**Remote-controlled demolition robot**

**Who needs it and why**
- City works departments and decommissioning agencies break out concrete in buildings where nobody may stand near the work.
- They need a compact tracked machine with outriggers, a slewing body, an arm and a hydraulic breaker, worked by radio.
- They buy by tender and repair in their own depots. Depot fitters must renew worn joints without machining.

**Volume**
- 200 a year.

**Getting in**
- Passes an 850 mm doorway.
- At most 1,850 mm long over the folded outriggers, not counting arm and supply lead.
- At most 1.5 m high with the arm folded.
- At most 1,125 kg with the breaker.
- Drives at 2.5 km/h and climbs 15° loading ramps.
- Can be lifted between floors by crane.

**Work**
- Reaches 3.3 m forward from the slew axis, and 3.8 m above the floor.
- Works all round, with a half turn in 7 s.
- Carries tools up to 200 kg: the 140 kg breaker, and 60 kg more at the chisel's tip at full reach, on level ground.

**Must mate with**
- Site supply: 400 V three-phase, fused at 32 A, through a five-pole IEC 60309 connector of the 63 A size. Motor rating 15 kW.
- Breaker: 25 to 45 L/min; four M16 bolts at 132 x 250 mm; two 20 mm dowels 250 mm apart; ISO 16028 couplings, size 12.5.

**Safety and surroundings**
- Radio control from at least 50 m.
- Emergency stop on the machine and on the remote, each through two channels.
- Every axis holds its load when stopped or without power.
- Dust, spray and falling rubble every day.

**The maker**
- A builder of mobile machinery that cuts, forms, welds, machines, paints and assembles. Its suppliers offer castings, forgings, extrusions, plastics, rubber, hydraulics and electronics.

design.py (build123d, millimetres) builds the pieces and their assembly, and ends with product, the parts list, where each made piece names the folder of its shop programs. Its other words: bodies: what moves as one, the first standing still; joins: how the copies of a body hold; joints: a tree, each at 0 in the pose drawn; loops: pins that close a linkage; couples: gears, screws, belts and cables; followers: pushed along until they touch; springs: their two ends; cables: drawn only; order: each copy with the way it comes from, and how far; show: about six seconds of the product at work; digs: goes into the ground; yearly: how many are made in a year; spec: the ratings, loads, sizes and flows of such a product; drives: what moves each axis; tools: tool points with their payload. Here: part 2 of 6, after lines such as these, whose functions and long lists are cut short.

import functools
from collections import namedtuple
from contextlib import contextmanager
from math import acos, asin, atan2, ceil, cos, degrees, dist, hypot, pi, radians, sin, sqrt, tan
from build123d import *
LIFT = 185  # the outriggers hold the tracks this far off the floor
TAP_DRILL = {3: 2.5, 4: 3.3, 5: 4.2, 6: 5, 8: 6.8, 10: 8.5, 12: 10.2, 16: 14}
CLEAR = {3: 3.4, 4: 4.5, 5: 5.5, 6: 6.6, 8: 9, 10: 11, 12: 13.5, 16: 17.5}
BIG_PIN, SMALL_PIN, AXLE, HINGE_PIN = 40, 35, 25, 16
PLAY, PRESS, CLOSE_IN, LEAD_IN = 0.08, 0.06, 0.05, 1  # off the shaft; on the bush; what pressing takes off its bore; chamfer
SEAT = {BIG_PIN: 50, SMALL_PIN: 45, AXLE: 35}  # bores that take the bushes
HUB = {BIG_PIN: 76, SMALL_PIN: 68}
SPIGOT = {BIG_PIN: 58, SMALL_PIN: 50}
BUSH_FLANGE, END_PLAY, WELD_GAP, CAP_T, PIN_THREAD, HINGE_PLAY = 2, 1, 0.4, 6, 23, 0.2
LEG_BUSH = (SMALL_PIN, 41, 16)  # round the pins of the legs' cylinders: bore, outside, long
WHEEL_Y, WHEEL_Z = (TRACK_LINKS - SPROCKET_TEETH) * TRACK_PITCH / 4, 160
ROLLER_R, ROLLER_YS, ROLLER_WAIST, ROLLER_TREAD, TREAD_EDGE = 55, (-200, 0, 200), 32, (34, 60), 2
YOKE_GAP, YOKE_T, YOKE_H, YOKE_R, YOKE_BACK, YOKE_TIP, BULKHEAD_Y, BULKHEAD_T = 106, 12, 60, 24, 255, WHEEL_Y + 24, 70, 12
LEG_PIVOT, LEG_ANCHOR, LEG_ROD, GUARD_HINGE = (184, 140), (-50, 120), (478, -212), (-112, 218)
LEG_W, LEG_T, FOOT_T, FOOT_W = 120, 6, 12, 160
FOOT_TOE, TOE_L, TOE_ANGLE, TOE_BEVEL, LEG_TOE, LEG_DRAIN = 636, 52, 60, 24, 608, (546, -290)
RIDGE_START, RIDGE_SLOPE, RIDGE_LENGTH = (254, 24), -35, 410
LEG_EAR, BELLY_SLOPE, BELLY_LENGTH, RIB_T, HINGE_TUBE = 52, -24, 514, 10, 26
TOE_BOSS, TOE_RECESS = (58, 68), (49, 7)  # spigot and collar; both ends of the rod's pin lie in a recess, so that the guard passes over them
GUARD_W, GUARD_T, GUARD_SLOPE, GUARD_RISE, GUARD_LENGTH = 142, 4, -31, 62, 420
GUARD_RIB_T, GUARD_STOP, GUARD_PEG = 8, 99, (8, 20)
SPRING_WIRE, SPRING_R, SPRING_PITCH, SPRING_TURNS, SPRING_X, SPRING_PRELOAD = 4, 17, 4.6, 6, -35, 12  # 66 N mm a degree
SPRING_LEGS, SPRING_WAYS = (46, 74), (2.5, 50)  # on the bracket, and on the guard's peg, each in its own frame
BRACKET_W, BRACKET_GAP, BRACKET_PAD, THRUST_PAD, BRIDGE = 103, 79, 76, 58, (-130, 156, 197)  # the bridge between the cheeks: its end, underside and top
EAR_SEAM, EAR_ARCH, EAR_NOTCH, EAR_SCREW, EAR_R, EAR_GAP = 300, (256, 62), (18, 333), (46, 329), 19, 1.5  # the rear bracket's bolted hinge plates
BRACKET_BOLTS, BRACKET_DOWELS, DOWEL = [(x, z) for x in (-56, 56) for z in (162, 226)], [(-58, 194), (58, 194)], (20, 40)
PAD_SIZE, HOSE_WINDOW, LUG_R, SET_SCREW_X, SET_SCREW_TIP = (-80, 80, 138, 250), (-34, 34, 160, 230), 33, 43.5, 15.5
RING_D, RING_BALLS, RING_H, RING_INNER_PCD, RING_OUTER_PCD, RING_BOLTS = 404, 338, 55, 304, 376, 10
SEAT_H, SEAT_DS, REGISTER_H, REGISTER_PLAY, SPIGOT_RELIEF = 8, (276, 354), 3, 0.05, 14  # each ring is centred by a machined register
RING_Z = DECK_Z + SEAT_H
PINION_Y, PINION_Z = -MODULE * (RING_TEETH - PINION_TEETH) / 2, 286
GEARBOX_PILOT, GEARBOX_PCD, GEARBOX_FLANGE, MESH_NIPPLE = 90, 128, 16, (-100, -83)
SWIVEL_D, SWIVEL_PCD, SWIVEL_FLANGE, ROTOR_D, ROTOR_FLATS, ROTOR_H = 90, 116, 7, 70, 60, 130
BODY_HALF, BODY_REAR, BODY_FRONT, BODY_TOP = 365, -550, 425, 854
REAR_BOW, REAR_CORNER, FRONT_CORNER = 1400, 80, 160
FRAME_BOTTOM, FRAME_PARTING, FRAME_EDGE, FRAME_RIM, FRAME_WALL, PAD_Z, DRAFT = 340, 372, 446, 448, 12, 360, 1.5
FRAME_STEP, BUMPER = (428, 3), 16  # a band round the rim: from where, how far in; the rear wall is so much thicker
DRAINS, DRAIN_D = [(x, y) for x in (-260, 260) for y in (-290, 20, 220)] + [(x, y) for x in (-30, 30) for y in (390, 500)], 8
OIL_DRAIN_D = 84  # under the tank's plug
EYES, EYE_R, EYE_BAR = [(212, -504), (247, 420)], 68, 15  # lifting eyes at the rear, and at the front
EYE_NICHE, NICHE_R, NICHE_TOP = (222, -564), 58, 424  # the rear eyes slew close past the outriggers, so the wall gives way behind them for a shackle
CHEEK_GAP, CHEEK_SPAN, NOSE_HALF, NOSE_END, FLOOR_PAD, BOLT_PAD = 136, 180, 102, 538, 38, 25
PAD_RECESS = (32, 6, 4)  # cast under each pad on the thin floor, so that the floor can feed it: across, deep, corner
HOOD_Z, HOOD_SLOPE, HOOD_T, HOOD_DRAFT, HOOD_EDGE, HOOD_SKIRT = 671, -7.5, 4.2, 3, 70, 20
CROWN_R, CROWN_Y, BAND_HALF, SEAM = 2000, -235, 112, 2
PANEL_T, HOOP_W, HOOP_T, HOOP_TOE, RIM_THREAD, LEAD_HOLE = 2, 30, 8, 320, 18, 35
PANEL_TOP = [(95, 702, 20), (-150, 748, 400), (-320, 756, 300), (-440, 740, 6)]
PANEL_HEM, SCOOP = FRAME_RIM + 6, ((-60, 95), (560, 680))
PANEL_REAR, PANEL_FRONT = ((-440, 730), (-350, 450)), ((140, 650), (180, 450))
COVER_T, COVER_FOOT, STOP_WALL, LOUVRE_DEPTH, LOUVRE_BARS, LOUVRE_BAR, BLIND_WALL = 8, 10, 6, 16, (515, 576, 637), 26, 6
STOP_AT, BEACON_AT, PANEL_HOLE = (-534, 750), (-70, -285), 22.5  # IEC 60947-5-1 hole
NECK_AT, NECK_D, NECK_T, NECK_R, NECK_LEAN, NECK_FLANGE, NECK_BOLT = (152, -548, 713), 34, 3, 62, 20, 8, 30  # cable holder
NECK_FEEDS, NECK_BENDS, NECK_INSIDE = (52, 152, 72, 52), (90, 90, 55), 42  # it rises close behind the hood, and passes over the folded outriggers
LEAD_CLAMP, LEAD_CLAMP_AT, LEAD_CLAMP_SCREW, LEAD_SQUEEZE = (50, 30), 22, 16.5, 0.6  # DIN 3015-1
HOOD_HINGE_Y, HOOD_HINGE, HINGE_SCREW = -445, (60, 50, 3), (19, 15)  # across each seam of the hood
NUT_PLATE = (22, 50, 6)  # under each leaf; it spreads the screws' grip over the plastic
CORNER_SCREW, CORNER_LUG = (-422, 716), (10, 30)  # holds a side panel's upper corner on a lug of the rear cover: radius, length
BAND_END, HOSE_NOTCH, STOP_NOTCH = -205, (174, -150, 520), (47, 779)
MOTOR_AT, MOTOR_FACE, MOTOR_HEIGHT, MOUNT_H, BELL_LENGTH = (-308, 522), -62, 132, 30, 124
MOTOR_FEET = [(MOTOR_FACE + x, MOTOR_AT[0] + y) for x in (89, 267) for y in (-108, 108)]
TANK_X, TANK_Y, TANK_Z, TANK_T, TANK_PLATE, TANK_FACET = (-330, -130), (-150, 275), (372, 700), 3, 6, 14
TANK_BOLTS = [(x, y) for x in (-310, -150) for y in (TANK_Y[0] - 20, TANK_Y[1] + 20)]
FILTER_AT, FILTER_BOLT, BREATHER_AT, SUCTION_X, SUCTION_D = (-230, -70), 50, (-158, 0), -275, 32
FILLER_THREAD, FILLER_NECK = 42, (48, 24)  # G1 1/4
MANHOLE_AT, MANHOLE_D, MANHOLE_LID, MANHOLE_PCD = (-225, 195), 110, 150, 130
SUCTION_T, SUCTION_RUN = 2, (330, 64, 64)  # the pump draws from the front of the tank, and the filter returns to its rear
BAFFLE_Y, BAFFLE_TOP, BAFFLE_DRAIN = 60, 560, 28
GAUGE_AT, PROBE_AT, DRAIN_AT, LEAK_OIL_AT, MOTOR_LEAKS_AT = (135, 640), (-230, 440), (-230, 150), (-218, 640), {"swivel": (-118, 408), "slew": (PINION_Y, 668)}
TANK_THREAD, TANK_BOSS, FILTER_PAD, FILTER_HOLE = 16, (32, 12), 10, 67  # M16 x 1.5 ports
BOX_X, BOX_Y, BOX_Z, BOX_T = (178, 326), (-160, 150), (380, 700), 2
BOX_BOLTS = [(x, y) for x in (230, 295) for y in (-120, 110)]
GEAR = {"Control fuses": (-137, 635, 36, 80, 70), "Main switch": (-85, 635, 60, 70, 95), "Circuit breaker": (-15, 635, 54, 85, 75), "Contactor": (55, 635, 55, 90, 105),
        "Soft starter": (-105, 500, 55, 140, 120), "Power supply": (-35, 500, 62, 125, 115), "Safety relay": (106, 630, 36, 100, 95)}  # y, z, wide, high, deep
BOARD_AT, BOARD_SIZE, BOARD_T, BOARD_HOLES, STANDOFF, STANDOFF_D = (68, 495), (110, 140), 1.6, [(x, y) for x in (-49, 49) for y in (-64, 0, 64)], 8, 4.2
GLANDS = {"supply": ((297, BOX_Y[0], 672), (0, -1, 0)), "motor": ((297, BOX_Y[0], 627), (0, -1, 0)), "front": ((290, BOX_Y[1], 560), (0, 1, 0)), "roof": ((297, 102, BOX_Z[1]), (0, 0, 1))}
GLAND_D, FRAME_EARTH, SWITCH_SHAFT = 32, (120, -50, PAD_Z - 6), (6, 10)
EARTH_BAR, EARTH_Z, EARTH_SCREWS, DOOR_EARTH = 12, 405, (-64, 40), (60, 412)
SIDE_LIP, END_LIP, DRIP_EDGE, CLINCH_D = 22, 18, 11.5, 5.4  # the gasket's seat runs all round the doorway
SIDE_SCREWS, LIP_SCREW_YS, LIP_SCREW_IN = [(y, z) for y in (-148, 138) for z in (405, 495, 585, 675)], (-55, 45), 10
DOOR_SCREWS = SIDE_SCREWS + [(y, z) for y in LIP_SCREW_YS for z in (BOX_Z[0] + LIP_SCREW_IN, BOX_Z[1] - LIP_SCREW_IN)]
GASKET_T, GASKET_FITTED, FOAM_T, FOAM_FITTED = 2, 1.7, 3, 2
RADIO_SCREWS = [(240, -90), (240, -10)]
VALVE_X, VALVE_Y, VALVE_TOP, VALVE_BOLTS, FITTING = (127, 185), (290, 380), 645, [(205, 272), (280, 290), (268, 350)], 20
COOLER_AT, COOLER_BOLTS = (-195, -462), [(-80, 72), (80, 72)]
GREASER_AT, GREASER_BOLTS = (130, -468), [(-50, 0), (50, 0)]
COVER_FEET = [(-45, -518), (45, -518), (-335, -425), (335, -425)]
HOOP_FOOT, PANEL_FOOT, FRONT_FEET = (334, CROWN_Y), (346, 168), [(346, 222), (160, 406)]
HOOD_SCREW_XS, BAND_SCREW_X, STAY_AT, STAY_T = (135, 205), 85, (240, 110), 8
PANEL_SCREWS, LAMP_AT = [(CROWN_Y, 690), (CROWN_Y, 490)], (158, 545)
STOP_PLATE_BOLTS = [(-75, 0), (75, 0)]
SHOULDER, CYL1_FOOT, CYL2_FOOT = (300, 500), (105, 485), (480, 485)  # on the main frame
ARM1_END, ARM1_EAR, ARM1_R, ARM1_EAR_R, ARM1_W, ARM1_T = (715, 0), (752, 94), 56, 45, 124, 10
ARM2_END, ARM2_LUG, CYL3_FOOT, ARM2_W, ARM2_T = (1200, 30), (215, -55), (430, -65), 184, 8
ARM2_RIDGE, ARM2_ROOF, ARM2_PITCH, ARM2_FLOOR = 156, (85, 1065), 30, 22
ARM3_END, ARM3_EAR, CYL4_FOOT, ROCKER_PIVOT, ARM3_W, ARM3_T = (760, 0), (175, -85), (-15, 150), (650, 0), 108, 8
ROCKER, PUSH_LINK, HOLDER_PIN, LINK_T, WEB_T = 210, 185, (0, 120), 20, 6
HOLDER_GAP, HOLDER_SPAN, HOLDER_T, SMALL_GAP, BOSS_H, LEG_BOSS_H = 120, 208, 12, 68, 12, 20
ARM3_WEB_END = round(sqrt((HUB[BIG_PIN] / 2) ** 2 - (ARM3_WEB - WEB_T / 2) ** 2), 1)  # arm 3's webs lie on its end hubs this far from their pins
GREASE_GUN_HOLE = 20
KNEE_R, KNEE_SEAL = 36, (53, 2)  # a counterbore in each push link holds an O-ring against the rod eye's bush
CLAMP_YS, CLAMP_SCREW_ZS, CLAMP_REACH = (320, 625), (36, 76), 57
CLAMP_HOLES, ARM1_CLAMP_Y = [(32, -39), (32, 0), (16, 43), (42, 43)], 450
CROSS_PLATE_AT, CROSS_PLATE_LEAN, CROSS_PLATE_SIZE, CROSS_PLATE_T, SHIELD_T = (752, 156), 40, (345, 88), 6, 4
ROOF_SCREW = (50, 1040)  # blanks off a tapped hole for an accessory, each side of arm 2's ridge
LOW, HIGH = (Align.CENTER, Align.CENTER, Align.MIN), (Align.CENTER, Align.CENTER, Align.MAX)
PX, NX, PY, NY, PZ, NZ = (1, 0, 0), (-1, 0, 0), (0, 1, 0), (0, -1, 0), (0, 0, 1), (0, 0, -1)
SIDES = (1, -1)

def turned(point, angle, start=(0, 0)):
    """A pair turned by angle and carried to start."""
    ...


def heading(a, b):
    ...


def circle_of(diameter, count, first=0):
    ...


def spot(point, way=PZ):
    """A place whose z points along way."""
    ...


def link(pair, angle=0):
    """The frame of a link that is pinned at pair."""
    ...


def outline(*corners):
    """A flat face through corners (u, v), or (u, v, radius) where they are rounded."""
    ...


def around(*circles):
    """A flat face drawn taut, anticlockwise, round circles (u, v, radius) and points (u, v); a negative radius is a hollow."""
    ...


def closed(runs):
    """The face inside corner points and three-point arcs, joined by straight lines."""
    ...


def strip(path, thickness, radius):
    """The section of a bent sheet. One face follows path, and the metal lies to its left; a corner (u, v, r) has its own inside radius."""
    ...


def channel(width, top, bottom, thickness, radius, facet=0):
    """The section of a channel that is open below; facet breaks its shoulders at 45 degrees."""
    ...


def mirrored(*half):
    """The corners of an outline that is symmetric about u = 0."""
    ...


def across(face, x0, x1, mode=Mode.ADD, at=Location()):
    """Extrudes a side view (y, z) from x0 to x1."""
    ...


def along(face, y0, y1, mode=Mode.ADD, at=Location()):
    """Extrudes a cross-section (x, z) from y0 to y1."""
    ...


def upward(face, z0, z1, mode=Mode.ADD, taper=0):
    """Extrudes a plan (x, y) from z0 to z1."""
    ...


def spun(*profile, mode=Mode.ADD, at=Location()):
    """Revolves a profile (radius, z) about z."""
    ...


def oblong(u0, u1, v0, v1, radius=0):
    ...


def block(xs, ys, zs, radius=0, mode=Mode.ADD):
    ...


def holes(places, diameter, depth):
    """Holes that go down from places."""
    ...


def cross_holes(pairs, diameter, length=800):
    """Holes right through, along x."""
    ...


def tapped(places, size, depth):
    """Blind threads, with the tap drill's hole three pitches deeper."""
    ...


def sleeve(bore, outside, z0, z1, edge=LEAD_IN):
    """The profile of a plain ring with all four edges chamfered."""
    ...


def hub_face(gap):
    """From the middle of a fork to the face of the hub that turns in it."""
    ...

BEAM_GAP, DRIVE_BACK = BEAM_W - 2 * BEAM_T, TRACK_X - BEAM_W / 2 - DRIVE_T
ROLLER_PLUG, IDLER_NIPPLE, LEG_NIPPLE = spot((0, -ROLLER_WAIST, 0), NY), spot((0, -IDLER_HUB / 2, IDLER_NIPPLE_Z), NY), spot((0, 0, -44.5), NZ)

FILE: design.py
def make_roller(edge=TREAD_EDGE):
    """Its two treads run on the unbroken belt, outside the guide lugs. It is filled with grease through a flush plug, and sealed."""
    face, bore, (inner, outer) = hub_face(BEAM_GAP), SEAT[AXLE] / 2, ROLLER_TREAD
    half = [(bore, face - 1), (bore + 1, face), (ROLLER_WAIST - 3, face), (ROLLER_WAIST, outer), (ROLLER_R - TREAD_EDGE, outer), (ROLLER_R, outer - TREAD_EDGE), (ROLLER_R, inner + edge),
            *[(ROLLER_R - edge, inner)] * (edge > 0), (ROLLER_WAIST, inner)]
    with BuildPart() as roller:
        spun(*[(r, -z) for r, z in half], *half[::-1])
        holes([ROLLER_PLUG], 6, ROLLER_WAIST)
    return roller.part


def make_axle(length):
    r, half = (AXLE - PLAY) / 2, length / 2
    with BuildPart() as axle:
        spun((0, -half), (r - 1, -half), (r, 1 - half), (r, half - 1), (r - 1, half), (0, half))
        tapped([spot((0, 0, s * half), (0, 0, s)) for s in SIDES], 12, PIN_THREAD)
    return axle.part


def make_yoke():
    x = YOKE_GAP / 2 + YOKE_T
    with BuildPart() as yoke:
        upward(strip([(-x, YOKE_TIP), (-x, YOKE_BACK), (x, YOKE_BACK), (x, YOKE_TIP)], YOKE_T, YOKE_R), -YOKE_H / 2, YOKE_H / 2)
        cross_holes([(WHEEL_Y, 0)], CLEAR[12])
        holes([spot((0, YOKE_BACK, 0), NY)], CLEAR[12], YOKE_T)
    return yoke.part


# ================================================================ Outriggers

RIDGE = link(RIDGE_START, RIDGE_SLOPE)  # y runs down the leg's back
SOLE, TOE_SPAN = -LIFT - LEG_PIVOT[1], LEG_W - 2 * TOE_RECESS[1]
BELLY_START, HEEL = turned((0, -LEG_EAR), BELLY_SLOPE), turned((BELLY_LENGTH, -LEG_EAR), BELLY_SLOPE)
CAP_ENDS = (LEG_TOE, SOLE + FOOT_T), turned((RIDGE_LENGTH, 0), RIDGE_SLOPE, RIDGE_START)
CAP_SLOPE = heading(*CAP_ENDS)
PEG_AT = turned((SPRING_LEGS[1] - 8, -SPRING_R - (SPRING_WIRE + GUARD_PEG[0]) / 2), SPRING_WAYS[1])
RIB_FOOT = turned((RIDGE_START[0] - GUARD_HINGE[0], RIDGE_START[1] - GUARD_HINGE[1]), -GUARD_SLOPE)[1]  # the guard's rib lies on the leg at this height


def leg_frame(side, splay):
    """A leg's frame on a bracket whose pad faces +y."""
    return Rot(0, 0, -side * (90 + splay)) * Pos(0, *LEG_PIVOT)


def bracket_half(splay, core=False, stock=0):
    """The right half of a bracket's outer form, or of its hollow, in the bracket's frame."""
    inner, (hy, hz), (ay, az), (end, under, top) = -LEG_PIVOT[0] - 40, GUARD_HINGE, LEG_ANCHOR, BRIDGE
    with BuildPart() as half:
        if core:
            across(around((inner, 4), (-60, 10, 6), (0, 0, -LUG_R), (60, -10), (60, 260), (inner, 260), (inner, top), (end - 3, top - 3, -3), (end - 10, under + 10, -10), (inner, under)), -BRACKET_GAP / 2, BRACKET_GAP / 2)
            for s in SIDES:  # pads beside the cylinder's eye
                spun((0, 0), (27, 0), (33, 6), (0, 6), mode=Mode.SUBTRACT, at=spot((s * (SMALL_GAP / 2 + 1), ay, az), (s, 0, 0)))
        else:
            across(around((inner, -8), (-120, -20, -12), (-96, -30, 11), (0, 0, 44), (-12, 66, -18), (ay, az, 38), (-72, 178, -20), (hy, hz, 19), (-152, top + 20, -20), (inner, top)), -BRACKET_W / 2, BRACKET_W / 2)
        if stock and not core:  # the bushes' flanges lie on milled faces
            for s in SIDES:
                spun((0, -1), (THRUST_PAD / 2 + 2, -1), (THRUST_PAD / 2, stock), (0, stock), at=spot((s * BRACKET_W / 2, 0, 0), (s, 0, 0)))
    return leg_frame(1, splay) * half.part


@functools.cache
def bracket_form(splay, core=False, stock=0):
    with BuildPart() as form:
        add(bracket_half(splay, core, stock))
        split(bisect_by=Plane.YZ)
        mirror(about=Plane.YZ)
        along(oblong(*HOSE_WINDOW, 12) if core else oblong(*PAD_SIZE, 18), 10, BRACKET_PAD + stock + core)
        if not splay and not core:  # the rear bracket's cheeks end in an arch, under its hinge plates
            with BuildSketch(mode=Mode.PRIVATE) as rebate:
                add(oblong(-110, 110, EAR_SEAM, 400))
                with Locations((0, EAR_ARCH[0])):
                    Circle(EAR_ARCH[1], mode=Mode.SUBTRACT)
            for s in SIDES:
                along(rebate.sketch, *sorted((s * BRACKET_GAP / 2, s * BRACKET_W)), Mode.SUBTRACT)
    return form.part


def ear_screws(side):
    return [spot((s * EAR_SCREW[0], side * BRACKET_W / 2, EAR_SCREW[1]), (0, side, 0)) for s in SIDES]


def make_hinge_plate():
    """Lies flush in a cheek of the rear bracket, and carries both guards' pins."""
    x, z = turned(GUARD_HINGE, 0, LEG_PIVOT)
    with BuildPart() as plate:
        along(around(*mirrored((x + EAR_R + 6, EAR_SEAM + EAR_GAP), (x, z, EAR_R), (EAR_NOTCH[0] - 4, EAR_NOTCH[1] + 10, -10))), BRACKET_GAP / 2, BRACKET_W / 2)
        holes([spot((0, BRACKET_W / 2, EAR_ARCH[0]), PY)], 2 * (EAR_ARCH[1] + EAR_GAP), BRACKET_W)
        holes([spot((s * x, BRACKET_W / 2, z), PY) for s in SIDES], HINGE_PIN, BRACKET_W)
        holes(ear_screws(1), CLEAR[6], BRACKET_W)
    return plate.part


def set_screw_place(leg, side):
    """On the outer cheek, above the cylinder's pin."""
    return leg * link(LEG_ANCHOR, -25) * Pos(side * SET_SCREW_X, 0, SET_SCREW_TIP + 16)


def make_bracket(splay):
    with BuildPart() as bracket:
        add(bracket_form(splay))
        add(bracket_form(splay, core=True), mode=Mode.SUBTRACT)
        for side in SIDES:
            leg = leg_frame(side, splay)
            for pair, d in (((0, 0), SEAT[SMALL_PIN]), (LEG_ANCHOR, LEG_BUSH[1]), (GUARD_HINGE, HINGE_PIN)):
                holes([leg * spot((BRACKET_W / 2, *pair), PX)], d, BRACKET_W)
            holes([set_screw_place(leg, side) * Pos(0, 0, 8), leg * LEG_NIPPLE], 6, 26)
        holes([spot((x, BRACKET_PAD, z), PY) for x, z in BRACKET_BOLTS], 16, BRACKET_PAD - 15)
        holes([spot((x, BRACKET_PAD, z), PY) for x, z in BRACKET_DOWELS], DOWEL[0], BRACKET_PAD - 15)
        if not splay:
            tapped([place * Pos(0, 0, (BRACKET_GAP - BRACKET_W) / 2) for s in SIDES for place in ear_screws(s)], 6, RIM_THREAD)
            holes(ear_screws(1), TAP_DRILL[6], BRACKET_W)
    return bracket.part


def make_leg():
    tip, shoulder = turned((RIDGE_LENGTH, -36), RIDGE_SLOPE, RIDGE_START), turned((0, -36), RIDGE_SLOPE, RIDGE_START)
    back = [turned((y, 10), RIDGE_SLOPE, RIDGE_START) for y in (RIDGE_LENGTH, 0)]
    nose = turned((RIDGE_LENGTH - 36 / tan(radians(CAP_SLOPE - RIDGE_SLOPE)), -36), RIDGE_SLOPE, RIDGE_START)
    with BuildPart() as leg:
        along(channel(LEG_W, 0, -260, LEG_T, 14, 19), -330, 480, at=RIDGE)
        across(around((0, 0, LEG_EAR), HEEL, (HEEL[0], SOLE + FOOT_T), (LEG_TOE, SOLE + FOOT_T), nose, tip, *back, shoulder, (8, 72, 22)), -100, 100, Mode.INTERSECT)
        cross_holes([(0, 0)], SPIGOT[SMALL_PIN] + WELD_GAP)
        cross_holes([LEG_ROD], TOE_BOSS[0] + WELD_GAP)
        cross_holes([LEG_DRAIN], 20)
    return leg.part


def make_leg_belly():
    with BuildPart() as belly:
        block((LEG_T - LEG_W / 2, LEG_W / 2 - LEG_T), (70, BELLY_LENGTH - 20), (0, GUARD_T))
    return belly.part


def make_leg_cap():
    """Closes the leg's tip."""
    half, length = LEG_W / 2, dist(*CAP_ENDS) + 2
    with BuildPart() as cap:
        upward(outline(*mirrored((half, 0), (half, length - 26), (half - 19, length))), -GUARD_T, 0)
    return cap.part


def make_foot():
    toe = link((FOOT_TOE, 0), TOE_ANGLE)
    with BuildPart() as foot:
        across(strip([(HEEL[0] - 12, 0), (FOOT_TOE, 0), turned((TOE_L, 0), TOE_ANGLE, (FOOT_TOE, 0))], FOOT_T, 20), -FOOT_W / 2, FOOT_W / 2)
        chamfer(foot.edges().filter_by(Axis.Z.located(toe)).group_by(Axis.Z)[-1], TOE_BEVEL)
        chamfer(foot.edges().filter_by(Axis.Z).group_by(Axis.Y)[0], TOE_BEVEL)
    return foot.part


def make_leg_guard():
    """Measured from its hinge, with y along its back."""
    start, low = -6, GUARD_RISE - 116
    with BuildPart() as guard:
        along(channel(GUARD_W, GUARD_RISE, low, GUARD_T, 6, 22), start, GUARD_LENGTH)
        across(outline((start, GUARD_RISE + 5), (start, GUARD_RISE - 30), (22, 12, 20), (42, low, 28), (GUARD_LENGTH + 12, low, 12), (GUARD_LENGTH + 12, -6, 20),
                       (GUARD_LENGTH - 20, GUARD_RISE - 30), (GUARD_LENGTH - 20, GUARD_RISE + 5)), -100, 100, Mode.INTERSECT)
    return guard.part


def make_guard_rib():
    """Carries the guard on its hinge, and slides on the leg's back. Its tail meets the bracket's bridge before the guard can tip over."""
    top = GUARD_RISE - GUARD_T
    tail = [turned((y, BRIDGE[2] - GUARD_HINGE[1]), -GUARD_SLOPE - GUARD_STOP) for y in (-40, -16)]
    with BuildPart() as rib:
        across(outline((-8, 2), (9, 2), (24, RIB_FOOT, 10), (GUARD_LENGTH - 1, RIB_FOOT), (GUARD_LENGTH - 25, top), (2, top), *tail), -GUARD_RIB_T / 2, GUARD_RIB_T / 2)
        cross_holes([(0, 0)], HINGE_TUBE)
        cross_holes([PEG_AT], GUARD_PEG[0])
    return rib.part


def spring_run():
    """The centre line of a guard's spring: leg, coils, leg."""
    ways = SPRING_WAYS[0], 360 * SPRING_TURNS + GUARD_SLOPE + SPRING_WAYS[1]
    coils = Rot(0, 0, ways[0] - 90) * Edge.make_helix(SPRING_PITCH, SPRING_PITCH * (ways[1] - ways[0]) / 360, SPRING_R)
    first, last = (Vector(turned((length, 0), way)) for length, way in zip(SPRING_LEGS, ways))
    return Edge.make_line(coils @ 0 - first, coils @ 0), coils, Edge.make_line(coils @ 1, coils @ 1 + last)


def make_guard_spring():
    """Winds up round the hinge as the leg folds, and keeps the guard on the leg."""
    run = spring_run()
    with BuildPart() as spring:
        with BuildSketch(Plane(run[0] @ 1, z_dir=run[0] % 1)):
            Circle(SPRING_WIRE / 2)
        sweep(path=run[1], is_frenet=True)
        for end, length in zip(spring.faces().filter_by(GeomType.PLANE).sort_by(Axis.Z), SPRING_LEGS):
            extrude(end, length)
    return spring.part


def make_guard_hinge():
    with BuildPart() as tube:
        spun(*sleeve(HINGE_PIN + HINGE_PLAY, HINGE_TUBE, 1 - BRACKET_GAP / 2, BRACKET_GAP / 2 - 1))
    return tube.part


# ================================================================ Main frame and covers

HOOD = link((0, HOOD_Z), HOOD_SLOPE)  # the hood's rim lies in this plane
CROWN_CENTRE = Vector(0, CROWN_Y, BODY_TOP - CROWN_R)
STOP, NECK = spot((0, *STOP_AT), NY), spot(NECK_AT, NY)
RING_INNER_BOLTS, RING_OUTER_BOLTS = circle_of(RING_INNER_PCD, RING_BOLTS), circle_of(RING_OUTER_PCD, RING_BOLTS, 90)
FRAME_PINS, FRAME_REGISTER = (CYL1_FOOT, SHOULDER, CYL2_FOOT), (RING_BALLS + 1) / 2 - REGISTER_PLAY
SLEW_MOTOR_BOLTS = [(x, PINION_Y + y) for x, y in circle_of(GEARBOX_PCD, 4, 45)]
FLOOR_M10 = [*MOTOR_FEET, *TANK_BOLTS, *VALVE_BOLTS]
FLOOR_M8 = [*BOX_BOLTS, *STOP_PLATE_BOLTS, *[turned(p, 0, COOLER_AT) for p in COOLER_BOLTS], *[turned(p, 0, GREASER_AT) for p in GREASER_BOLTS]]
RIM_M8 = [*COVER_FEET, *[(s * x, y) for s in SIDES for x, y in (HOOP_FOOT, PANEL_FOOT, *FRONT_FEET)]]


def plan(inset=0, stretch=1, shorter=0):
    """The body seen from above: a bowed rear, straight sides and round corners."""
    bow_y, corner_x, nose = BODY_REAR * stretch + shorter + REAR_BOW, BODY_HALF - REAR_CORNER, (BODY_HALF - FRONT_CORNER, BODY_FRONT * stretch - FRONT_CORNER)
    swing = degrees(asin(corner_x / (REAR_BOW - REAR_CORNER)))
    corner_y = bow_y - (REAR_BOW - REAR_CORNER) * cos(radians(swing))
    arcs = [((0, bow_y), REAR_BOW, -90 - swing, -90 + swing), ((corner_x, corner_y), REAR_CORNER, -90 + swing, 0), (nose, FRONT_CORNER, 0, 90),
            ((-nose[0], nose[1]), FRONT_CORNER, 90, 180), ((-corner_x, corner_y), REAR_CORNER, 180, 270 - swing)]
    return closed([[Vector(*turned((r - inset, 0), angle, centre)) for angle in (a, (a + b) / 2, b)] for centre, r, a, b in arcs])


def rim_z(y):
    """The height of the hood's rim."""
    return HOOD_Z + y * tan(radians(HOOD_SLOPE))


def on_crown(x, y, depth=0):
    """A place on the hood's crown, square to it."""
    way = Vector(x, y - CROWN_Y, sqrt(CROWN_R**2 - x**2 - (y - CROWN_Y) ** 2)) / CROWN_R
    return spot(CROWN_CENTRE + way * (CROWN_R - depth), way)


def on_floor(points, z=PAD_Z):
    return [Pos(*p, z) for p in points]


def pad(point, diameter, foot, top, stock):
    """A drafted boss, whose top is machined."""
    spun((0, foot), (diameter / 2 + (top - foot) / 4, foot), (diameter / 2 - stock / 4, top + stock), (0, top + stock), at=Pos(*point))


def niche(side, wall=0, mode=Mode.ADD):
    """The room behind a rear lifting eye, or with wall the bulge that it makes inside the frame."""
    r, foot, top = NICHE_R + wall, FRAME_BOTTOM - 1, NICHE_TOP + wall
    spun((0, foot), (r, foot), (r, top, 20 + wall), (0, top), mode=mode, at=Pos(side * EYE_NICHE[0], EYE_NICHE[1]) * Rot(0, 0, -90))

@functools.cache
def frame_outside(stock=0):
    """The outer form of the main frame, with its lifting eyes and ring seat; stock lies on the faces that are machined."""
    with BuildPart() as frame:
        upward(plan(), FRAME_PARTING, FRAME_BOTTOM, taper=DRAFT)
        fillet(frame.faces().sort_by(Axis.Z)[0].edges(), 30)
        upward(plan(), FRAME_PARTING, FRAME_STEP[0], taper=DRAFT)
        upward(plan(FRAME_STEP[1]), FRAME_STEP[0], FRAME_EDGE, taper=DRAFT)
        upward(oblong(-NOSE_HALF, NOSE_HALF, 360, NOSE_END, 10), FRAME_PARTING, FRAME_BOTTOM, taper=DRAFT)
        for s in SIDES:
            niche(s, mode=Mode.SUBTRACT)
        with Locations(*[(s * x, y, FRAME_PARTING) for s in SIDES for x, y in EYES]):
            Torus(EYE_R, EYE_BAR, rotation=(0, 0, 90))
        mouth, depth, corner = PAD_RECESS
        for point in FLOOR_M10 + FLOOR_M8:
            if hypot(*point) > (RING_D + FLOOR_PAD) / 2:
                spun((0, 0), (mouth / 2, 0), (mouth / 2 - depth, depth, corner), (0, depth), mode=Mode.SUBTRACT, at=Pos(*point, FRAME_BOTTOM))
        seat, spigot = RING_Z + RING_H, RING_Z + RING_H - REGISTER_H
        machined = [(FRAME_REGISTER, spigot), (FRAME_REGISTER, seat), (RING_D / 2 + 1, seat)]
        spun((FRAME_REGISTER - 10, spigot), *([(RING_D / 2 + 1 - REGISTER_H, spigot)] if stock else machined), (RING_D / 2 + 7, seat + 6), (FRAME_REGISTER - 19, seat + 6))
    return frame.part


@functools.cache
def frame_inside(stock=0):
    """What stands on the frame's floor: the ring's pad, pads for the units, and pillars for the covers."""
    floor = FRAME_BOTTOM + FRAME_WALL - 1
    with BuildPart() as lumps:
        spun((0, floor), (RING_D / 2 + 16, floor), (RING_D / 2 + 7, PAD_Z - 4), (0, PAD_Z - 4))
        for point in FLOOR_M10 + FLOOR_M8:
            pad(point, FLOOR_PAD, floor, PAD_Z, stock)
        for point in (*RING_OUTER_BOLTS, *SLEW_MOTOR_BOLTS, MESH_NIPPLE):
            pad(point, BOLT_PAD, floor, PAD_Z, stock)
        pad((0, PINION_Y), GEARBOX_PILOT + 20, floor, PAD_Z, stock)
        for x, y in RIM_M8:
            wall = (x + 45 * x / abs(x), y) if abs(x) > 300 else (x, y + 45 * y / abs(y))
            upward(around((x, y, 16.5), (*wall, 16.5)), floor, FRAME_RIM, taper=DRAFT)
        for s in SIDES:
            niche(s, FRAME_WALL)
    return lumps.part


@functools.cache
def frame_cheeks(stock=0):
    """The two cheeks that carry arm 1 and its cylinders."""
    floor, top, a, b = FRAME_BOTTOM + FRAME_WALL - 1, SHOULDER[1] + 50, CHEEK_GAP / 2, CHEEK_SPAN / 2
    flare = lambda z: 1.5 + (top - z) * tan(radians(1))
    with BuildPart() as cheeks:
        milled = [(b + flare(FRAME_EDGE), FRAME_EDGE), (b, FRAME_EDGE), (b, top), (a, top), (a, FRAME_EDGE), (a - flare(FRAME_EDGE), FRAME_EDGE)]
        along(outline((a - flare(floor), floor), (b + flare(floor), floor), *([(b + flare(top), top), (a - flare(top), top)] if stock else milled)), 0, 600)
        across(around((50, floor), (NOSE_END - 8, floor), (*CYL2_FOOT, 45), *[(SHOULDER[0] + s * 70, SHOULDER[1], 47) for s in SIDES], (*CYL1_FOOT, 45)), 0, 200, Mode.INTERSECT)
        mirror(about=Plane.YZ)
    return cheeks.part


@functools.cache
def frame_well():
    with BuildPart() as well:
        upward(plan(FRAME_WALL + 2, shorter=BUMPER), FRAME_RIM + 6, FRAME_BOTTOM + FRAME_WALL, taper=0.5)
        fillet(well.faces().sort_by(Axis.Z)[0].edges(), 16)
    return well.part


@functools.cache
def frame_casting(stock=0):
    with BuildPart() as frame:
        add(frame_outside(stock))
        add(frame_well() - frame_inside(stock), mode=Mode.SUBTRACT)
        upward(oblong(-58, 58, BODY_FRONT + 6, NOSE_END - 10, 10), FRAME_PARTING, FRAME_BOTTOM + FRAME_WALL, Mode.SUBTRACT, 3)
        add(frame_cheeks(stock))
        for point in RIM_M8:
            pad(point, BOLT_PAD, FRAME_EDGE - 1, FRAME_RIM, stock)
    return frame.part


def make_main_frame():
    with BuildPart() as frame:
        add(frame_casting())
        cross_holes(FRAME_PINS, BIG_PIN)
        holes(on_floor([(0, 0)]), ROTOR_D + 10, 30)
        holes(on_floor([(0, PINION_Y)]), GEARBOX_PILOT, 30)
        holes(on_floor([DRAIN_AT]), OIL_DRAIN_D, 30)
        holes(on_floor([MESH_NIPPLE]), 6, 30)
        holes(on_floor(RING_OUTER_BOLTS), CLEAR[12], 30)
        holes(on_floor(SLEW_MOTOR_BOLTS), 12, 30)
        holes(on_floor(SLEW_MOTOR_BOLTS, FRAME_BOTTOM), SPIGOT_RELIEF, 30)
        holes(on_floor(FLOOR_M10), 10, 30)
        holes(on_floor(FLOOR_M8), 8, 30)
        holes(on_floor(DRAINS), DRAIN_D, 30)
        holes([Pos(FRAME_EARTH)], 8, 30)
        holes([Pos(FRAME_EARTH) * Pos(0, 0, 3)], BOLT_PAD + 2, 3)
        tapped(on_floor(RIM_M8, FRAME_RIM), 8, RIM_THREAD)
    return frame.part


@functools.cache
def hood_form(inset=0):
    """The hood's skin as a solid, in the frame of its rim, with a skirt below the rim."""
    with BuildPart() as form:
        upward(plan(inset / cos(radians(HOOD_DRAFT)) - HOOD_SKIRT * tan(radians(HOOD_DRAFT)), 1 / cos(radians(HOOD_SLOPE))), -HOOD_SKIRT, 250, taper=HOOD_DRAFT)
        with Locations(HOOD.inverse() * Pos(CROWN_CENTRE) * Rot(0, 90, 0)):
            Sphere(CROWN_R - inset, mode=Mode.INTERSECT)
        fillet(form.faces().filter_by(GeomType.SPHERE)[0].edges(), HOOD_EDGE - inset)
    return form.part


def hood_screws(side):
    return [on_crown(side * x, y) for x, y in (*[(x, CROWN_Y) for x in HOOD_SCREW_XS], STAY_AT)]


def hood_seam(side):
    return on_crown(side * (BAND_HALF + SEAM / 2), HOOD_HINGE_Y)


def hinge_leaf(side):
    """From a seam to the middle of a leaf's screws, along the crown."""
    return Pos(0, 0, -CROWN_R) * Rot(0, side * degrees(HINGE_SCREW[0] / CROWN_R), 0) * Pos(0, 0, CROWN_R)


def leaf_screws(z):
    return [Pos(0, s * HINGE_SCREW[1], z) for s in SIDES]


def hinge_holes(sides):
    holes([HOOD.inverse() * hood_seam(s) * hinge_leaf(k) * place for s in sides for k in SIDES for place in leaf_screws(1)], CLEAR[6], 8)


def make_nut_plate():
    wide, long, thick = NUT_PLATE
    with BuildPart() as plate:
        block((-wide / 2, wide / 2), (-long / 2, long / 2), (-thick, 0), 6)
        holes(leaf_screws(0), 6, thick)
    return plate.part


def panel_arch():
    """The notch in the hood's side that the side panel rises into, in the hood's frame."""
    corners = [(PANEL_REAR[0][0] - SEAM, 700), (PANEL_FRONT[0][0] + 40, 615), *[(y + SEAM * y / abs(y), z + SEAM, r) for y, z, r in PANEL_TOP]]
    return outline(*[(*turned((c[0], c[1] - HOOD_Z), -HOOD_SLOPE), *c[2:]) for c in corners])


def hose_notch(side):
    return oblong(*sorted((side * 60, side * HOSE_NOTCH[0])), *HOSE_NOTCH[1:], 30)


def make_hood_half(side):
    with BuildPart() as hood:
        add(hood_form())
        add(hood_form(HOOD_T), mode=Mode.SUBTRACT)
        block(sorted((side * (BAND_HALF + SEAM), side * 400)), (-600, 600), (0, 300), mode=Mode.INTERSECT)
        across(panel_arch(), side * 330, side * 400, Mode.SUBTRACT)
        upward(hose_notch(side), 0, 300, Mode.SUBTRACT)
        holes([HOOD.inverse() * place * Pos(0, 0, 1) for place in hood_screws(side)], CLEAR[8], 8)
        hinge_holes([side])
    return hood.part


def make_hood_band():
    with BuildPart() as band:
        add(hood_form())
        add(hood_form(HOOD_T), mode=Mode.SUBTRACT)
        block((-BAND_HALF, BAND_HALF), (-600, turned((BAND_END, BODY_TOP - HOOD_Z), -HOOD_SLOPE)[0]), (0, 300), mode=Mode.INTERSECT)
        upward(around(*[(s * (STOP_NOTCH[0] - 8), BODY_REAR - 1, 8) for s in SIDES]), 0, STOP_NOTCH[1] - rim_z(BODY_REAR), Mode.SUBTRACT)
        holes([HOOD.inverse() * on_crown(s * BAND_SCREW_X, CROWN_Y, -1) for s in SIDES], CLEAR[8], 8)
        holes([HOOD.inverse() * on_crown(*BEACON_AT, -1)], PANEL_HOLE, 8)
        hinge_holes(SIDES)
    return band.part


def make_hood_hoop():
    """Flat bar under the hood, which also carries the side panels."""
    with BuildPart() as hoop:
        along(around(*hoop_circles(0)), -HOOP_W / 2, HOOP_W / 2)
        along(around(*hoop_circles(HOOP_T)), -HOOP_W, HOOP_W, Mode.SUBTRACT)
        block((-HOOP_TOE, HOOP_TOE), (-HOOP_W, HOOP_W), (FRAME_RIM - 1, FRAME_RIM + 20), mode=Mode.SUBTRACT)
        for s in SIDES:
            holes([Pos(0, -CROWN_Y) * on_crown(s * x, CROWN_Y) for x in (BAND_SCREW_X, *HOOD_SCREW_XS)], 8, HOOD_T + HOOP_T + 2)
            holes([spot((s * BODY_HALF, 0, z), (s, 0, 0)) for _, z in PANEL_SCREWS], 8, 12)
            holes([Pos(s * HOOP_FOOT[0], 0, FRAME_RIM + HOOP_T)], CLEAR[8], HOOP_T)
    return hoop.part


def hoop_circles(inset):
    leg, foot_r, shoulder_r = BODY_HALF - PANEL_T, 2.5 * HOOP_T, 130
    crown, straight = CROWN_R - HOOD_T - 0.15, 20
    height = CROWN_CENTRE.Z + sqrt((crown - shoulder_r) ** 2 + straight**2 - (leg - shoulder_r) ** 2)
    return mirrored((leg - foot_r, FRAME_RIM + foot_r, foot_r - inset), (leg - shoulder_r, height, shoulder_r - inset), (0, CROWN_CENTRE.Z, crown - inset))


def make_hood_stay():
    """Stands on the tank or the cabinet, under the hood's front screw."""
    seat = on_crown(*STAY_AT, HOOD_T + 0.15).position
    top, slope = (0, seat.Z - TANK_Z[1]), -degrees(asin(hypot(STAY_AT[0], STAY_AT[1] - CROWN_Y) / CROWN_R))
    knee = turned((-40, 0), slope, top)
    with BuildPart() as stay:
        across(strip([turned((14, 0), slope, top), knee, (knee[0], STAY_T), (knee[0] - 42, STAY_T)], STAY_T, 10), -HOOP_W / 2, HOOP_W / 2)
        holes([link(top, slope)], 8, STAY_T)
    return stay.part


@functools.cache
def cover_outside():
    """The rear cover's outer form: the body's rear, the raised centre band and the cable holder's pad."""
    with BuildPart() as band:
        for y, more in ((BODY_REAR - 10, 0), (BODY_REAR + 8, 9)):
            with BuildSketch(Plane.XZ.offset(-y)):
                add(outline(*mirrored((74 + more, FRAME_RIM + 22 - more), (100 + more, rim_z(BODY_REAR) - 12 + more))))
        loft(ruled=True)
    with BuildPart() as form:
        upward(plan(), FRAME_RIM - 30, 810)
        block((-400, 400), (-600, PANEL_REAR[1][0] + 10), (0, 900), mode=Mode.INTERSECT)
        add(band.part)
        extrude(Plane.XZ.offset(-NECK_AT[1] - 20) * oblong(NECK_AT[0] - 50, NECK_AT[0] + 50, NECK_AT[2] - 25, NECK_AT[2] + 25, 14), 20, taper=3)
    return form.part


@functools.cache
def cover_casting():
    field = [(88, 484), (312, 484, 40), (326, 684, 12), (106, 684)]  # of louvres
    with BuildPart() as louvres:
        upward(plan(2), 474, 692)
        upward(plan(LOUVRE_DEPTH), 400, 800, Mode.SUBTRACT)
        block((-334, 334), (-600, -440), (0, 900), mode=Mode.INTERSECT)
        block((-82, 82), (-600, 0), (0, 900), mode=Mode.SUBTRACT)
    with BuildPart() as slots:
        along(outline(*field), -600, -440)
        for z in LOUVRE_BARS:
            across(outline((-600, z - LOUVRE_BAR / 2 - 2), (-440, z - LOUVRE_BAR / 2 + 3), (-440, z + LOUVRE_BAR / 2 - 3), (-600, z + LOUVRE_BAR / 2 + 2)), 0, 400, Mode.SUBTRACT)
        mirror(about=Plane.YZ)
        upward(plan(LOUVRE_DEPTH - BLIND_WALL) & oblong(0, 400, -600, 0), 400, 800, Mode.SUBTRACT)  # only the cooler's side is open
    with BuildPart() as room:
        upward(plan(COVER_T), 400, 820)
        along(outline(*mirrored((68, FRAME_RIM + 28, 8), (81, STOP_AT[1] - 55, 8))), BODY_REAR - 10 + COVER_T, BODY_REAR + 20)
        add(louvres.part, mode=Mode.SUBTRACT)
        for x, y in COVER_FEET:
            upward(around((x, y, 12), (x * 1.1, y - 50, 30)), 400, FRAME_RIM + COVER_FOOT, Mode.SUBTRACT)
    with BuildPart() as cover:
        add(cover_outside())
        add([room.part, slots.part], mode=Mode.SUBTRACT)
        (top_y, top_z), (foot_y, _) = PANEL_REAR
        across(outline((-600, FRAME_RIM), (foot_y - SEAM, FRAME_RIM), (top_y - SEAM, rim_z(top_y) - SEAM), (-600, rim_z(-600) - SEAM)), -400, 400, Mode.INTERSECT)
        half, ledge = STOP_NOTCH[0], STOP_AT[1] - 30
        across(outline((BODY_REAR + 4, ledge - 25), (STOP_AT[0] + STOP_WALL, ledge - 8), (STOP_AT[0] + STOP_WALL, STOP_NOTCH[1] + 2), (STOP_AT[0], STOP_NOTCH[1] + 2), (STOP_AT[0], ledge + 15), (BODY_REAR + 4, ledge + 15)), -half - 8, half + 8)
        along(outline(*mirrored((half - 8, ledge, 6), (half + 4, ledge + 40))), -600, STOP_AT[0], Mode.SUBTRACT)
        (y, z), (r, reach) = CORNER_SCREW, CORNER_LUG
        for s in SIDES:
            across(around((y, z, r), (y - reach, z, r)), *sorted(s * (BODY_HALF - PANEL_T - t) for t in (0, COVER_FOOT)))
    return cover.part


def make_rear_cover():
    with BuildPart() as cover:
        add(cover_casting())
        holes(on_floor(COVER_FEET, FRAME_RIM + COVER_FOOT), CLEAR[8], COVER_FOOT)
        holes([STOP], PANEL_HOLE, STOP_WALL)
        holes([NECK], LEAD_HOLE, 30)
        holes([NECK * Pos(s * NECK_BOLT, 0) for s in SIDES], 8, 30)
        cross_holes([CORNER_SCREW], 6)
    return cover.part


def foot_tab(y0, y1, at=Location()):
    """A flange, turned in at the foot of a cover whose outer face lies at x = 0."""
    along(strip([(-32, FRAME_RIM), (0, FRAME_RIM), (0, PANEL_HEM)], PANEL_T, PANEL_T), y0, y1, at=at)


def make_side_panel(side):
    """A service hatch: a slanting slot in its foot hooks behind a peg; two thumb screws and a screw in its upper corner hold it."""
    (y0, y1), (z0, z1) = SCOOP
    with BuildPart() as panel:
        across(outline((PANEL_REAR[1][0], PANEL_HEM), (PANEL_FRONT[1][0], PANEL_HEM), (PANEL_FRONT[1][0], rim_z(PANEL_FRONT[1][0]) - SEAM), PANEL_FRONT[0], *PANEL_TOP, PANEL_REAR[0]), -PANEL_T, 0)
        foot_tab(-190, PANEL_FRONT[1][0])
        across(oblong(y0, y1, z0 - 2, z1 + 2), -5, 5, Mode.SUBTRACT)  # air scoop: a flap and a wall, both turned in
        upward(strip([(0, y0), (0, y0 + 6), turned((y1 - y0 - 38, 0), 98, (0, y0 + 6))], PANEL_T, PANEL_T), z0, z1)
        upward(strip([(-22, y1 - 7), (0, y1 - 7), (0, y1)], PANEL_T, PANEL_T), z0, z1)
        cross_holes(PANEL_SCREWS, CLEAR[8])
        cross_holes([CORNER_SCREW], CLEAR[6])
        upward(around(*[(PANEL_FOOT[0] - BODY_HALF - run, PANEL_FOOT[1] - run, CLEAR[8] / 2) for run in (0, 25)]), FRAME_RIM, FRAME_RIM + PANEL_T, Mode.SUBTRACT)
        if side < 0:
            mirror(about=Plane.YZ, mode=Mode.REPLACE)
    return panel.part


def make_front_cover(side):
    with BuildPart() as cover:
        upward(strip([(BODY_HALF, PANEL_FRONT[1][0] + SEAM), (BODY_HALF, BODY_FRONT), (BAND_HALF + SEAM, BODY_FRONT)], PANEL_T, FRONT_CORNER - PANEL_T), PANEL_HEM, 700)
        across(outline((0, rim_z(0) - SEAM), (500, rim_z(500) - SEAM), (500, 800), (0, 800)), 0, 400, Mode.SUBTRACT)
        foot_tab(-22, 22, Pos(BODY_HALF, FRONT_FEET[0][1]))
        foot_tab(-22, 22, Pos(FRONT_FEET[1][0], BODY_FRONT) * Rot(0, 0, 90))
        holes([spot((LAMP_AT[0], BODY_FRONT, LAMP_AT[1]), PY)], PANEL_HOLE, PANEL_T)
        holes(on_floor(FRONT_FEET, FRAME_RIM + PANEL_T), CLEAR[8], PANEL_T)
        if side < 0:
            mirror(about=Plane.YZ, mode=Mode.REPLACE)
    return cover.part


def neck_run():
    """The cable holder's centre line from its flange: its edges, and the heading and the bend's side at each bend."""
    point, way, rearward = Vector(0, NECK_INSIDE, 0), Vector(NY), Vector(*turned((0, -1), NECK_LEAN))
    edges, bends = [], []
    for feed, angle, toward in zip(NECK_FEEDS, (*NECK_BENDS, 0), (Vector(PZ), rearward, Vector(NZ), None)):
        edges.append(Edge.make_line(point, point := point + way * feed))
        if angle:
            bends.append((way, toward))
            arc = [point + way * NECK_R * sin(radians(a)) + toward * NECK_R * (1 - cos(radians(a))) for a in (0, angle / 2, angle)]
            edges.append(Edge.make_three_point_arc(*arc))
            point, way = arc[-1], way * cos(radians(angle)) + toward * sin(radians(angle))
    return edges, bends


def make_cable_holder():
    with BuildPart() as tube:
        with BuildSketch(Plane.XZ.offset(-NECK_INSIDE)):
            Circle(NECK_D / 2)
            Circle(NECK_D / 2 - NECK_T, mode=Mode.SUBTRACT)
        sweep(path=Wire(neck_run()[0]))
    return tube.part


def make_holder_flange():
    with BuildPart() as flange:
        block((-NECK_BOLT - 13, NECK_BOLT + 13), (-24, 24), (0, NECK_FLANGE), 12)
        holes([Pos(0, 0, NECK_FLANGE)], NECK_D + WELD_GAP, NECK_FLANGE)
        holes([Pos(s * NECK_BOLT, 0, NECK_FLANGE) for s in SIDES], CLEAR[8], NECK_FLANGE)
    return flange.part


def lead_clamp_screws(y):
    """In the frame of the holder's mouth: the lead leaves along z, and y is up."""
    return [spot((s * LEAD_CLAMP_SCREW, y, LEAD_CLAMP_AT), PY) for s in SIDES]


def make_clamp_lug():
    """Under the holder's mouth; it takes the pull of the supply lead."""
    half, end = LEAD_CLAMP[0] / 2, LEAD_CLAMP_AT + LEAD_CLAMP[1] / 2
    with BuildPart() as lug:
        along(outline(*mirrored((12, -48, 4), (half, 4, 10), (half, end, 4))), -NECK_D / 2 - WEB_T, -NECK_D / 2)
        holes(lead_clamp_screws(-NECK_D / 2), 6, WEB_T)
    return lug.part


# ================================================================ Tank and cabinet

TANK_ENDS = ((TANK_Y[0] + 5, TANK_Y[0] + 5 + TANK_PLATE), (TANK_Y[1] - 5 - TANK_PLATE, TANK_Y[1] - 5))
TANK_RIM = TANK_Z[1] - TANK_PLATE
# The filler lies in the arm's opening and the gauge behind the left hatch. Slewed a quarter turn to the right, the drain is over the gap between tub and track
SHELL_PORTS = {"gauge": ("Level gauge", spot((TANK_X[0], *GAUGE_AT), NX)), "drain": ("Drain plug", spot((*DRAIN_AT, TANK_Z[0]), NZ)),
               **{name: ("Hose adapter", spot((TANK_X[1], *pair), PX)) for name, pair in MOTOR_LEAKS_AT.items()}}
TANK_PORTS = {"pump": ("Hose adapter", spot((LEAK_OIL_AT[0], TANK_ENDS[0][0], LEAK_OIL_AT[1]), NY)),
              "probe": ("Temperature sensor", spot((PROBE_AT[0], TANK_ENDS[1][1], PROBE_AT[1]), PY)), **SHELL_PORTS}
MANHOLE_SCREWS = circle_of(MANHOLE_PCD, 6)
ON_BOSS, FILTER = Pos(0, 0, TANK_BOSS[1] + GASKET_FITTED), Pos(*FILTER_AT, TANK_Z[1] + FILTER_PAD + GASKET_FITTED)
DOOR_FACE = BOX_X[1] + FOAM_FITTED + BOX_T
SWITCH_HANDLE, DOOR_STUD = spot((DOOR_FACE, *GEAR["Main switch"][:2]), PX), spot((DOOR_FACE, *DOOR_EARTH), NX)
EARTH_SEATS = [spot((BOX_X[0], y, EARTH_Z), NX) for y in EARTH_SCREWS]
SHAFT_END = Pos(SWITCH_SHAFT[1] - BOX_X[0] - BOX_T, 0) * SWITCH_HANDLE


def tank_section(inset):
    left, right, floor, facet = TANK_X[0] + inset, TANK_X[1] - inset, TANK_Z[0] + inset, TANK_FACET - inset * (2 - sqrt(2))
    return [(left, TANK_RIM), (left, floor + facet, 4), (left + facet, floor, 4), (right - facet, floor, 4), (right, floor + facet, 4), (right, TANK_RIM)]


def make_tank_shell():
    with BuildPart() as shell:
        along(strip(tank_section(0), TANK_T, 4), *TANK_Y)
        holes([place for _, place in SHELL_PORTS.values()], CLEAR[TANK_THREAD], TANK_T)
    return shell.part


def make_tank_end(front):
    with BuildPart() as end:
        along(outline(*tank_section(TANK_T)), 0, TANK_PLATE)
        if front:
            holes([spot((PROBE_AT[0], TANK_PLATE, PROBE_AT[1]), PY)], CLEAR[TANK_THREAD], TANK_PLATE)
        else:
            holes([spot((SUCTION_X, 0, MOTOR_AT[1]), NY)], SUCTION_D + WELD_GAP, TANK_PLATE)
            holes([spot((LEAK_OIL_AT[0], 0, LEAK_OIL_AT[1]), NY)], CLEAR[TANK_THREAD], TANK_PLATE)
    return end.part


def make_tank_baffle():
    """The return oil rises over it and sheds its air; its lower corners are cut off, so that the whole tank drains."""
    left, right, floor = TANK_X[0] + TANK_T, TANK_X[1] - TANK_T, TANK_Z[0] + TANK_T
    with BuildPart() as baffle:
        along(outline((left, BAFFLE_TOP), (left, floor + BAFFLE_DRAIN), (left + BAFFLE_DRAIN, floor), (right - BAFFLE_DRAIN, floor), (right, floor + BAFFLE_DRAIN), (right, BAFFLE_TOP)), 0, TANK_T)
        holes([spot((SUCTION_X, 0, MOTOR_AT[1]), NY)], SUCTION_D + WELD_GAP, TANK_T)
    return baffle.part


def make_tank_top():
    with BuildPart() as top:
        block(TANK_X, TANK_Y, (-TANK_PLATE, 0), 3)
        holes([Pos(*FILTER_AT)], FILTER_HOLE, TANK_PLATE)
        holes([Pos(*BREATHER_AT)], FILLER_THREAD - 2, TANK_PLATE)
        holes([Pos(*MANHOLE_AT)], MANHOLE_D, TANK_PLATE)
        holes([Pos(*MANHOLE_AT) * place for place in on_floor(MANHOLE_SCREWS, 0)], 6, TANK_PLATE)
    return top.part


def make_cleaning_cover(thickness, opening=0):
    """The cover, or its gasket; the tank is cleaned through it after welding."""
    with BuildPart() as cover:
        Cylinder(MANHOLE_LID / 2, thickness, align=LOW)
        holes(on_floor(MANHOLE_SCREWS, thickness), CLEAR[6], thickness)
        if opening:
            Hole(opening / 2)
    return cover.part


def filter_flange(thickness, hole):
    upward(around((-FILTER_BOLT, 0, 13), (0, 0, 46), (FILTER_BOLT, 0, 13), (0, 0, 46)), 0, thickness)
    holes([Pos(s * FILTER_BOLT, 0, thickness) for s in SIDES], hole, thickness)


def make_filter_seat(thickness, hole):
    """The filter's gasket, or its pad, whose threads the tank's top closes from below."""
    with BuildPart() as seat:
        filter_flange(thickness, hole)
        Hole(FILTER_HOLE / 2)
    return seat.part


def make_tank_foot():
    half, height = (TANK_BOLTS[-1][0] - TANK_BOLTS[0][0]) / 2, TANK_Z[0] - PAD_Z
    with BuildPart() as foot:
        block((-half - 20, half + 20), (-18, 45), (0, height), 8)
        holes([Pos(s * half, 0, height) for s in SIDES], CLEAR[10], height)
    return foot.part


def make_suction_pipe():
    out, r, down = SUCTION_RUN
    with BuildPart() as pipe:
        with BuildLine(Plane.YZ) as path:
            FilletPolyline((0, 0), (out + r, 0), (out + r, -r - down), radius=r)
        with BuildSketch(Plane.XZ):
            Circle(SUCTION_D / 2)
            Circle(SUCTION_D / 2 - SUCTION_T, mode=Mode.SUBTRACT)
        sweep(path=path.wire())
    return pipe.part


def gear_screws(unit):
    """Where a unit of switchgear is screwed to the cabinet's back."""
    y, z, _, high, _ = GEAR[unit]
    return [(y, z + s * (high / 2 - 10)) for s in SIDES]


def gear_terminal(unit, pole, row):
    """Poles run from -1 to 1; row 1 is the upper one."""
    y, z, wide, high, deep = GEAR[unit]
    return spot((deep - 30, y + pole * wide / 3.5, z + row * 0.38 * high), PX)


def make_cabinet():
    (x0, x1), (y0, y1), lip = BOX_X, BOX_Y, SIDE_LIP
    with BuildPart() as box:
        upward(strip([(x1, y1 - lip), (x1, y1), (x0, y1), (x0, y0), (x1, y0), (x1, y0 + lip)], BOX_T, BOX_T), BOX_Z[0] + BOX_T, BOX_Z[1] - BOX_T)
        holes([spot((x0, *p), NX) for unit in GEAR for p in gear_screws(unit)], CLEAR[5], BOX_T)
        holes([spot((x0, *turned(p, 0, BOARD_AT)), NX) for p in BOARD_HOLES], STANDOFF_D, BOX_T)
        holes([spot((x1, *p), PX) for p in SIDE_SCREWS], CLINCH_D, BOX_T)
        holes([spot(*GLANDS[name]) for name in ("supply", "motor", "front")], GLAND_D + 0.5, BOX_T)
        holes(EARTH_SEATS, CLEAR[6], BOX_T)
    return box.part


def make_cabinet_end(top):
    with BuildPart() as end:
        block(BOX_X, BOX_Y, (-BOX_T, 0), 2 * BOX_T)
        holes(on_floor(RADIO_SCREWS if top else BOX_BOLTS, 0), CLEAR[5 if top else 8], BOX_T)
        if top:
            holes([Pos(*GLANDS["roof"][0][:2])], GLAND_D + 0.5, BOX_T)
    return end.part


def make_cabinet_lip():
    """Joins the cabinet's upright lips along its floor or its roof; the seams are ground flush. z runs inward from the outer face of either."""
    with BuildPart() as lip:
        across(oblong(BOX_Y[0] + SIDE_LIP, BOX_Y[1] - SIDE_LIP, BOX_T, END_LIP), -BOX_T, 0)
        cross_holes([(y, LIP_SCREW_IN) for y in LIP_SCREW_YS], CLINCH_D)
    return lip.part


def make_door_gasket():
    with BuildPart() as gasket:
        across(oblong(*BOX_Y, *BOX_Z, 6), 0, FOAM_T)
        across(oblong(BOX_Y[0] + SIDE_LIP, BOX_Y[1] - SIDE_LIP, BOX_Z[0] + END_LIP, BOX_Z[1] - END_LIP, 4), 0, FOAM_T, Mode.SUBTRACT)
        cross_holes(DOOR_SCREWS, CLEAR[4])
    return gasket.part


def make_cabinet_door():
    """Its top edge is turned in over the roof, and keeps water off the gasket."""
    top = BOX_Z[1] + BOX_T + 1
    with BuildPart() as door:
        along(strip([(BOX_T, BOX_Z[0]), (BOX_T, top), (BOX_T - DRIP_EDGE, top)], BOX_T, BOX_T), *BOX_Y)
        fillet(door.edges().filter_by(Axis.X).group_by(Axis.Z)[0], 6)
        cross_holes(DOOR_SCREWS, CLEAR[4])
        cross_holes([GEAR["Main switch"][:2]], SWITCH_SHAFT[0] + 4)
        cross_holes([DOOR_EARTH], 6)
    return door.part


def make_controller_board():
    with BuildPart() as board:
        with BuildSketch():
            Rectangle(*BOARD_SIZE)
            with Locations(*BOARD_HOLES):
                Circle(1.6, mode=Mode.SUBTRACT)
        extrude(amount=BOARD_T)
    return board.part


def make_swivel_stop():
    """Turns the oil swivel's rotor with the body."""
    with BuildPart() as stop:
        upward(around((*STOP_PLATE_BOLTS[0], 14), (0, 0, 41), (*STOP_PLATE_BOLTS[1], 14), (0, 0, 41)), 0, WEB_T)
        with BuildSketch():
            Circle(ROTOR_D / 2 + 0.5)
            Rectangle(2 * ROTOR_D, ROTOR_FLATS + 0.4, mode=Mode.INTERSECT)
        extrude(amount=WEB_T, mode=Mode.SUBTRACT)
        holes(on_floor(STOP_PLATE_BOLTS, WEB_T), CLEAR[8], WEB_T)
    return stop.part


# ================================================================ Arm; y runs along each link from its pivot

ARM2_GAP = ARM2_W - 2 * ARM2_T
CLAMP_Z = sum(CLAMP_SCREW_ZS) / 2
CROSS_PLATE, KNEE_NIPPLE = link(CROSS_PLATE_AT, -CROSS_PLATE_LEAN), spot((0, -KNEE_R, 0), NY)

def make_arm_one_side():
    with BuildPart() as plate:
        across(around((0, 0, ARM1_R), (*ARM1_END, ARM1_R), (*ARM1_EAR, ARM1_EAR_R), (600, 126, -70)), -ARM1_T / 2, ARM1_T / 2)
        cross_holes([(0, 0), ARM1_END], HUB[BIG_PIN] + WELD_GAP)
        cross_holes([ARM1_EAR], SPIGOT[BIG_PIN] + WELD_GAP)
        cross_holes([(ARM1_CLAMP_Y, z - CLAMP_Z) for z in CLAMP_SCREW_ZS], 8)
    return plate.part


def make_web(width, length, thickness):
    """Closes an arm's box between its hubs."""
    with BuildPart() as web:
        block((-width / 2, width / 2), (45, length - 45), (-thickness / 2, thickness / 2))
    return web.part


def make_arm_three_web():
    """Closes arm 3 from hub to hub. The upper one's hole lies over the nipple of the rockers' hub, and the lower one's drains the box."""
    half = ARM3_W / 2 - ARM3_T
    with BuildPart() as web:
        block((-half, half), (ARM3_WEB_END, ARM3_END[0] - ARM3_WEB_END), (-WEB_T / 2, WEB_T / 2))
        holes([Pos(0, ROCKER_PIVOT[0], WEB_T / 2)], GREASE_GUN_HOLE, WEB_T)
    return web.part


def roof_z(x, inset=0):
    """The height of arm 2's faceted back."""
    return ARM2_RIDGE - x * tan(radians(ARM2_PITCH)) - inset / cos(radians(ARM2_PITCH))


def roof_screws():
    x, y = ROOF_SCREW
    return [Pos(s * x, y, roof_z(x)) * Rot(0, s * ARM2_PITCH, 0) for s in SIDES]
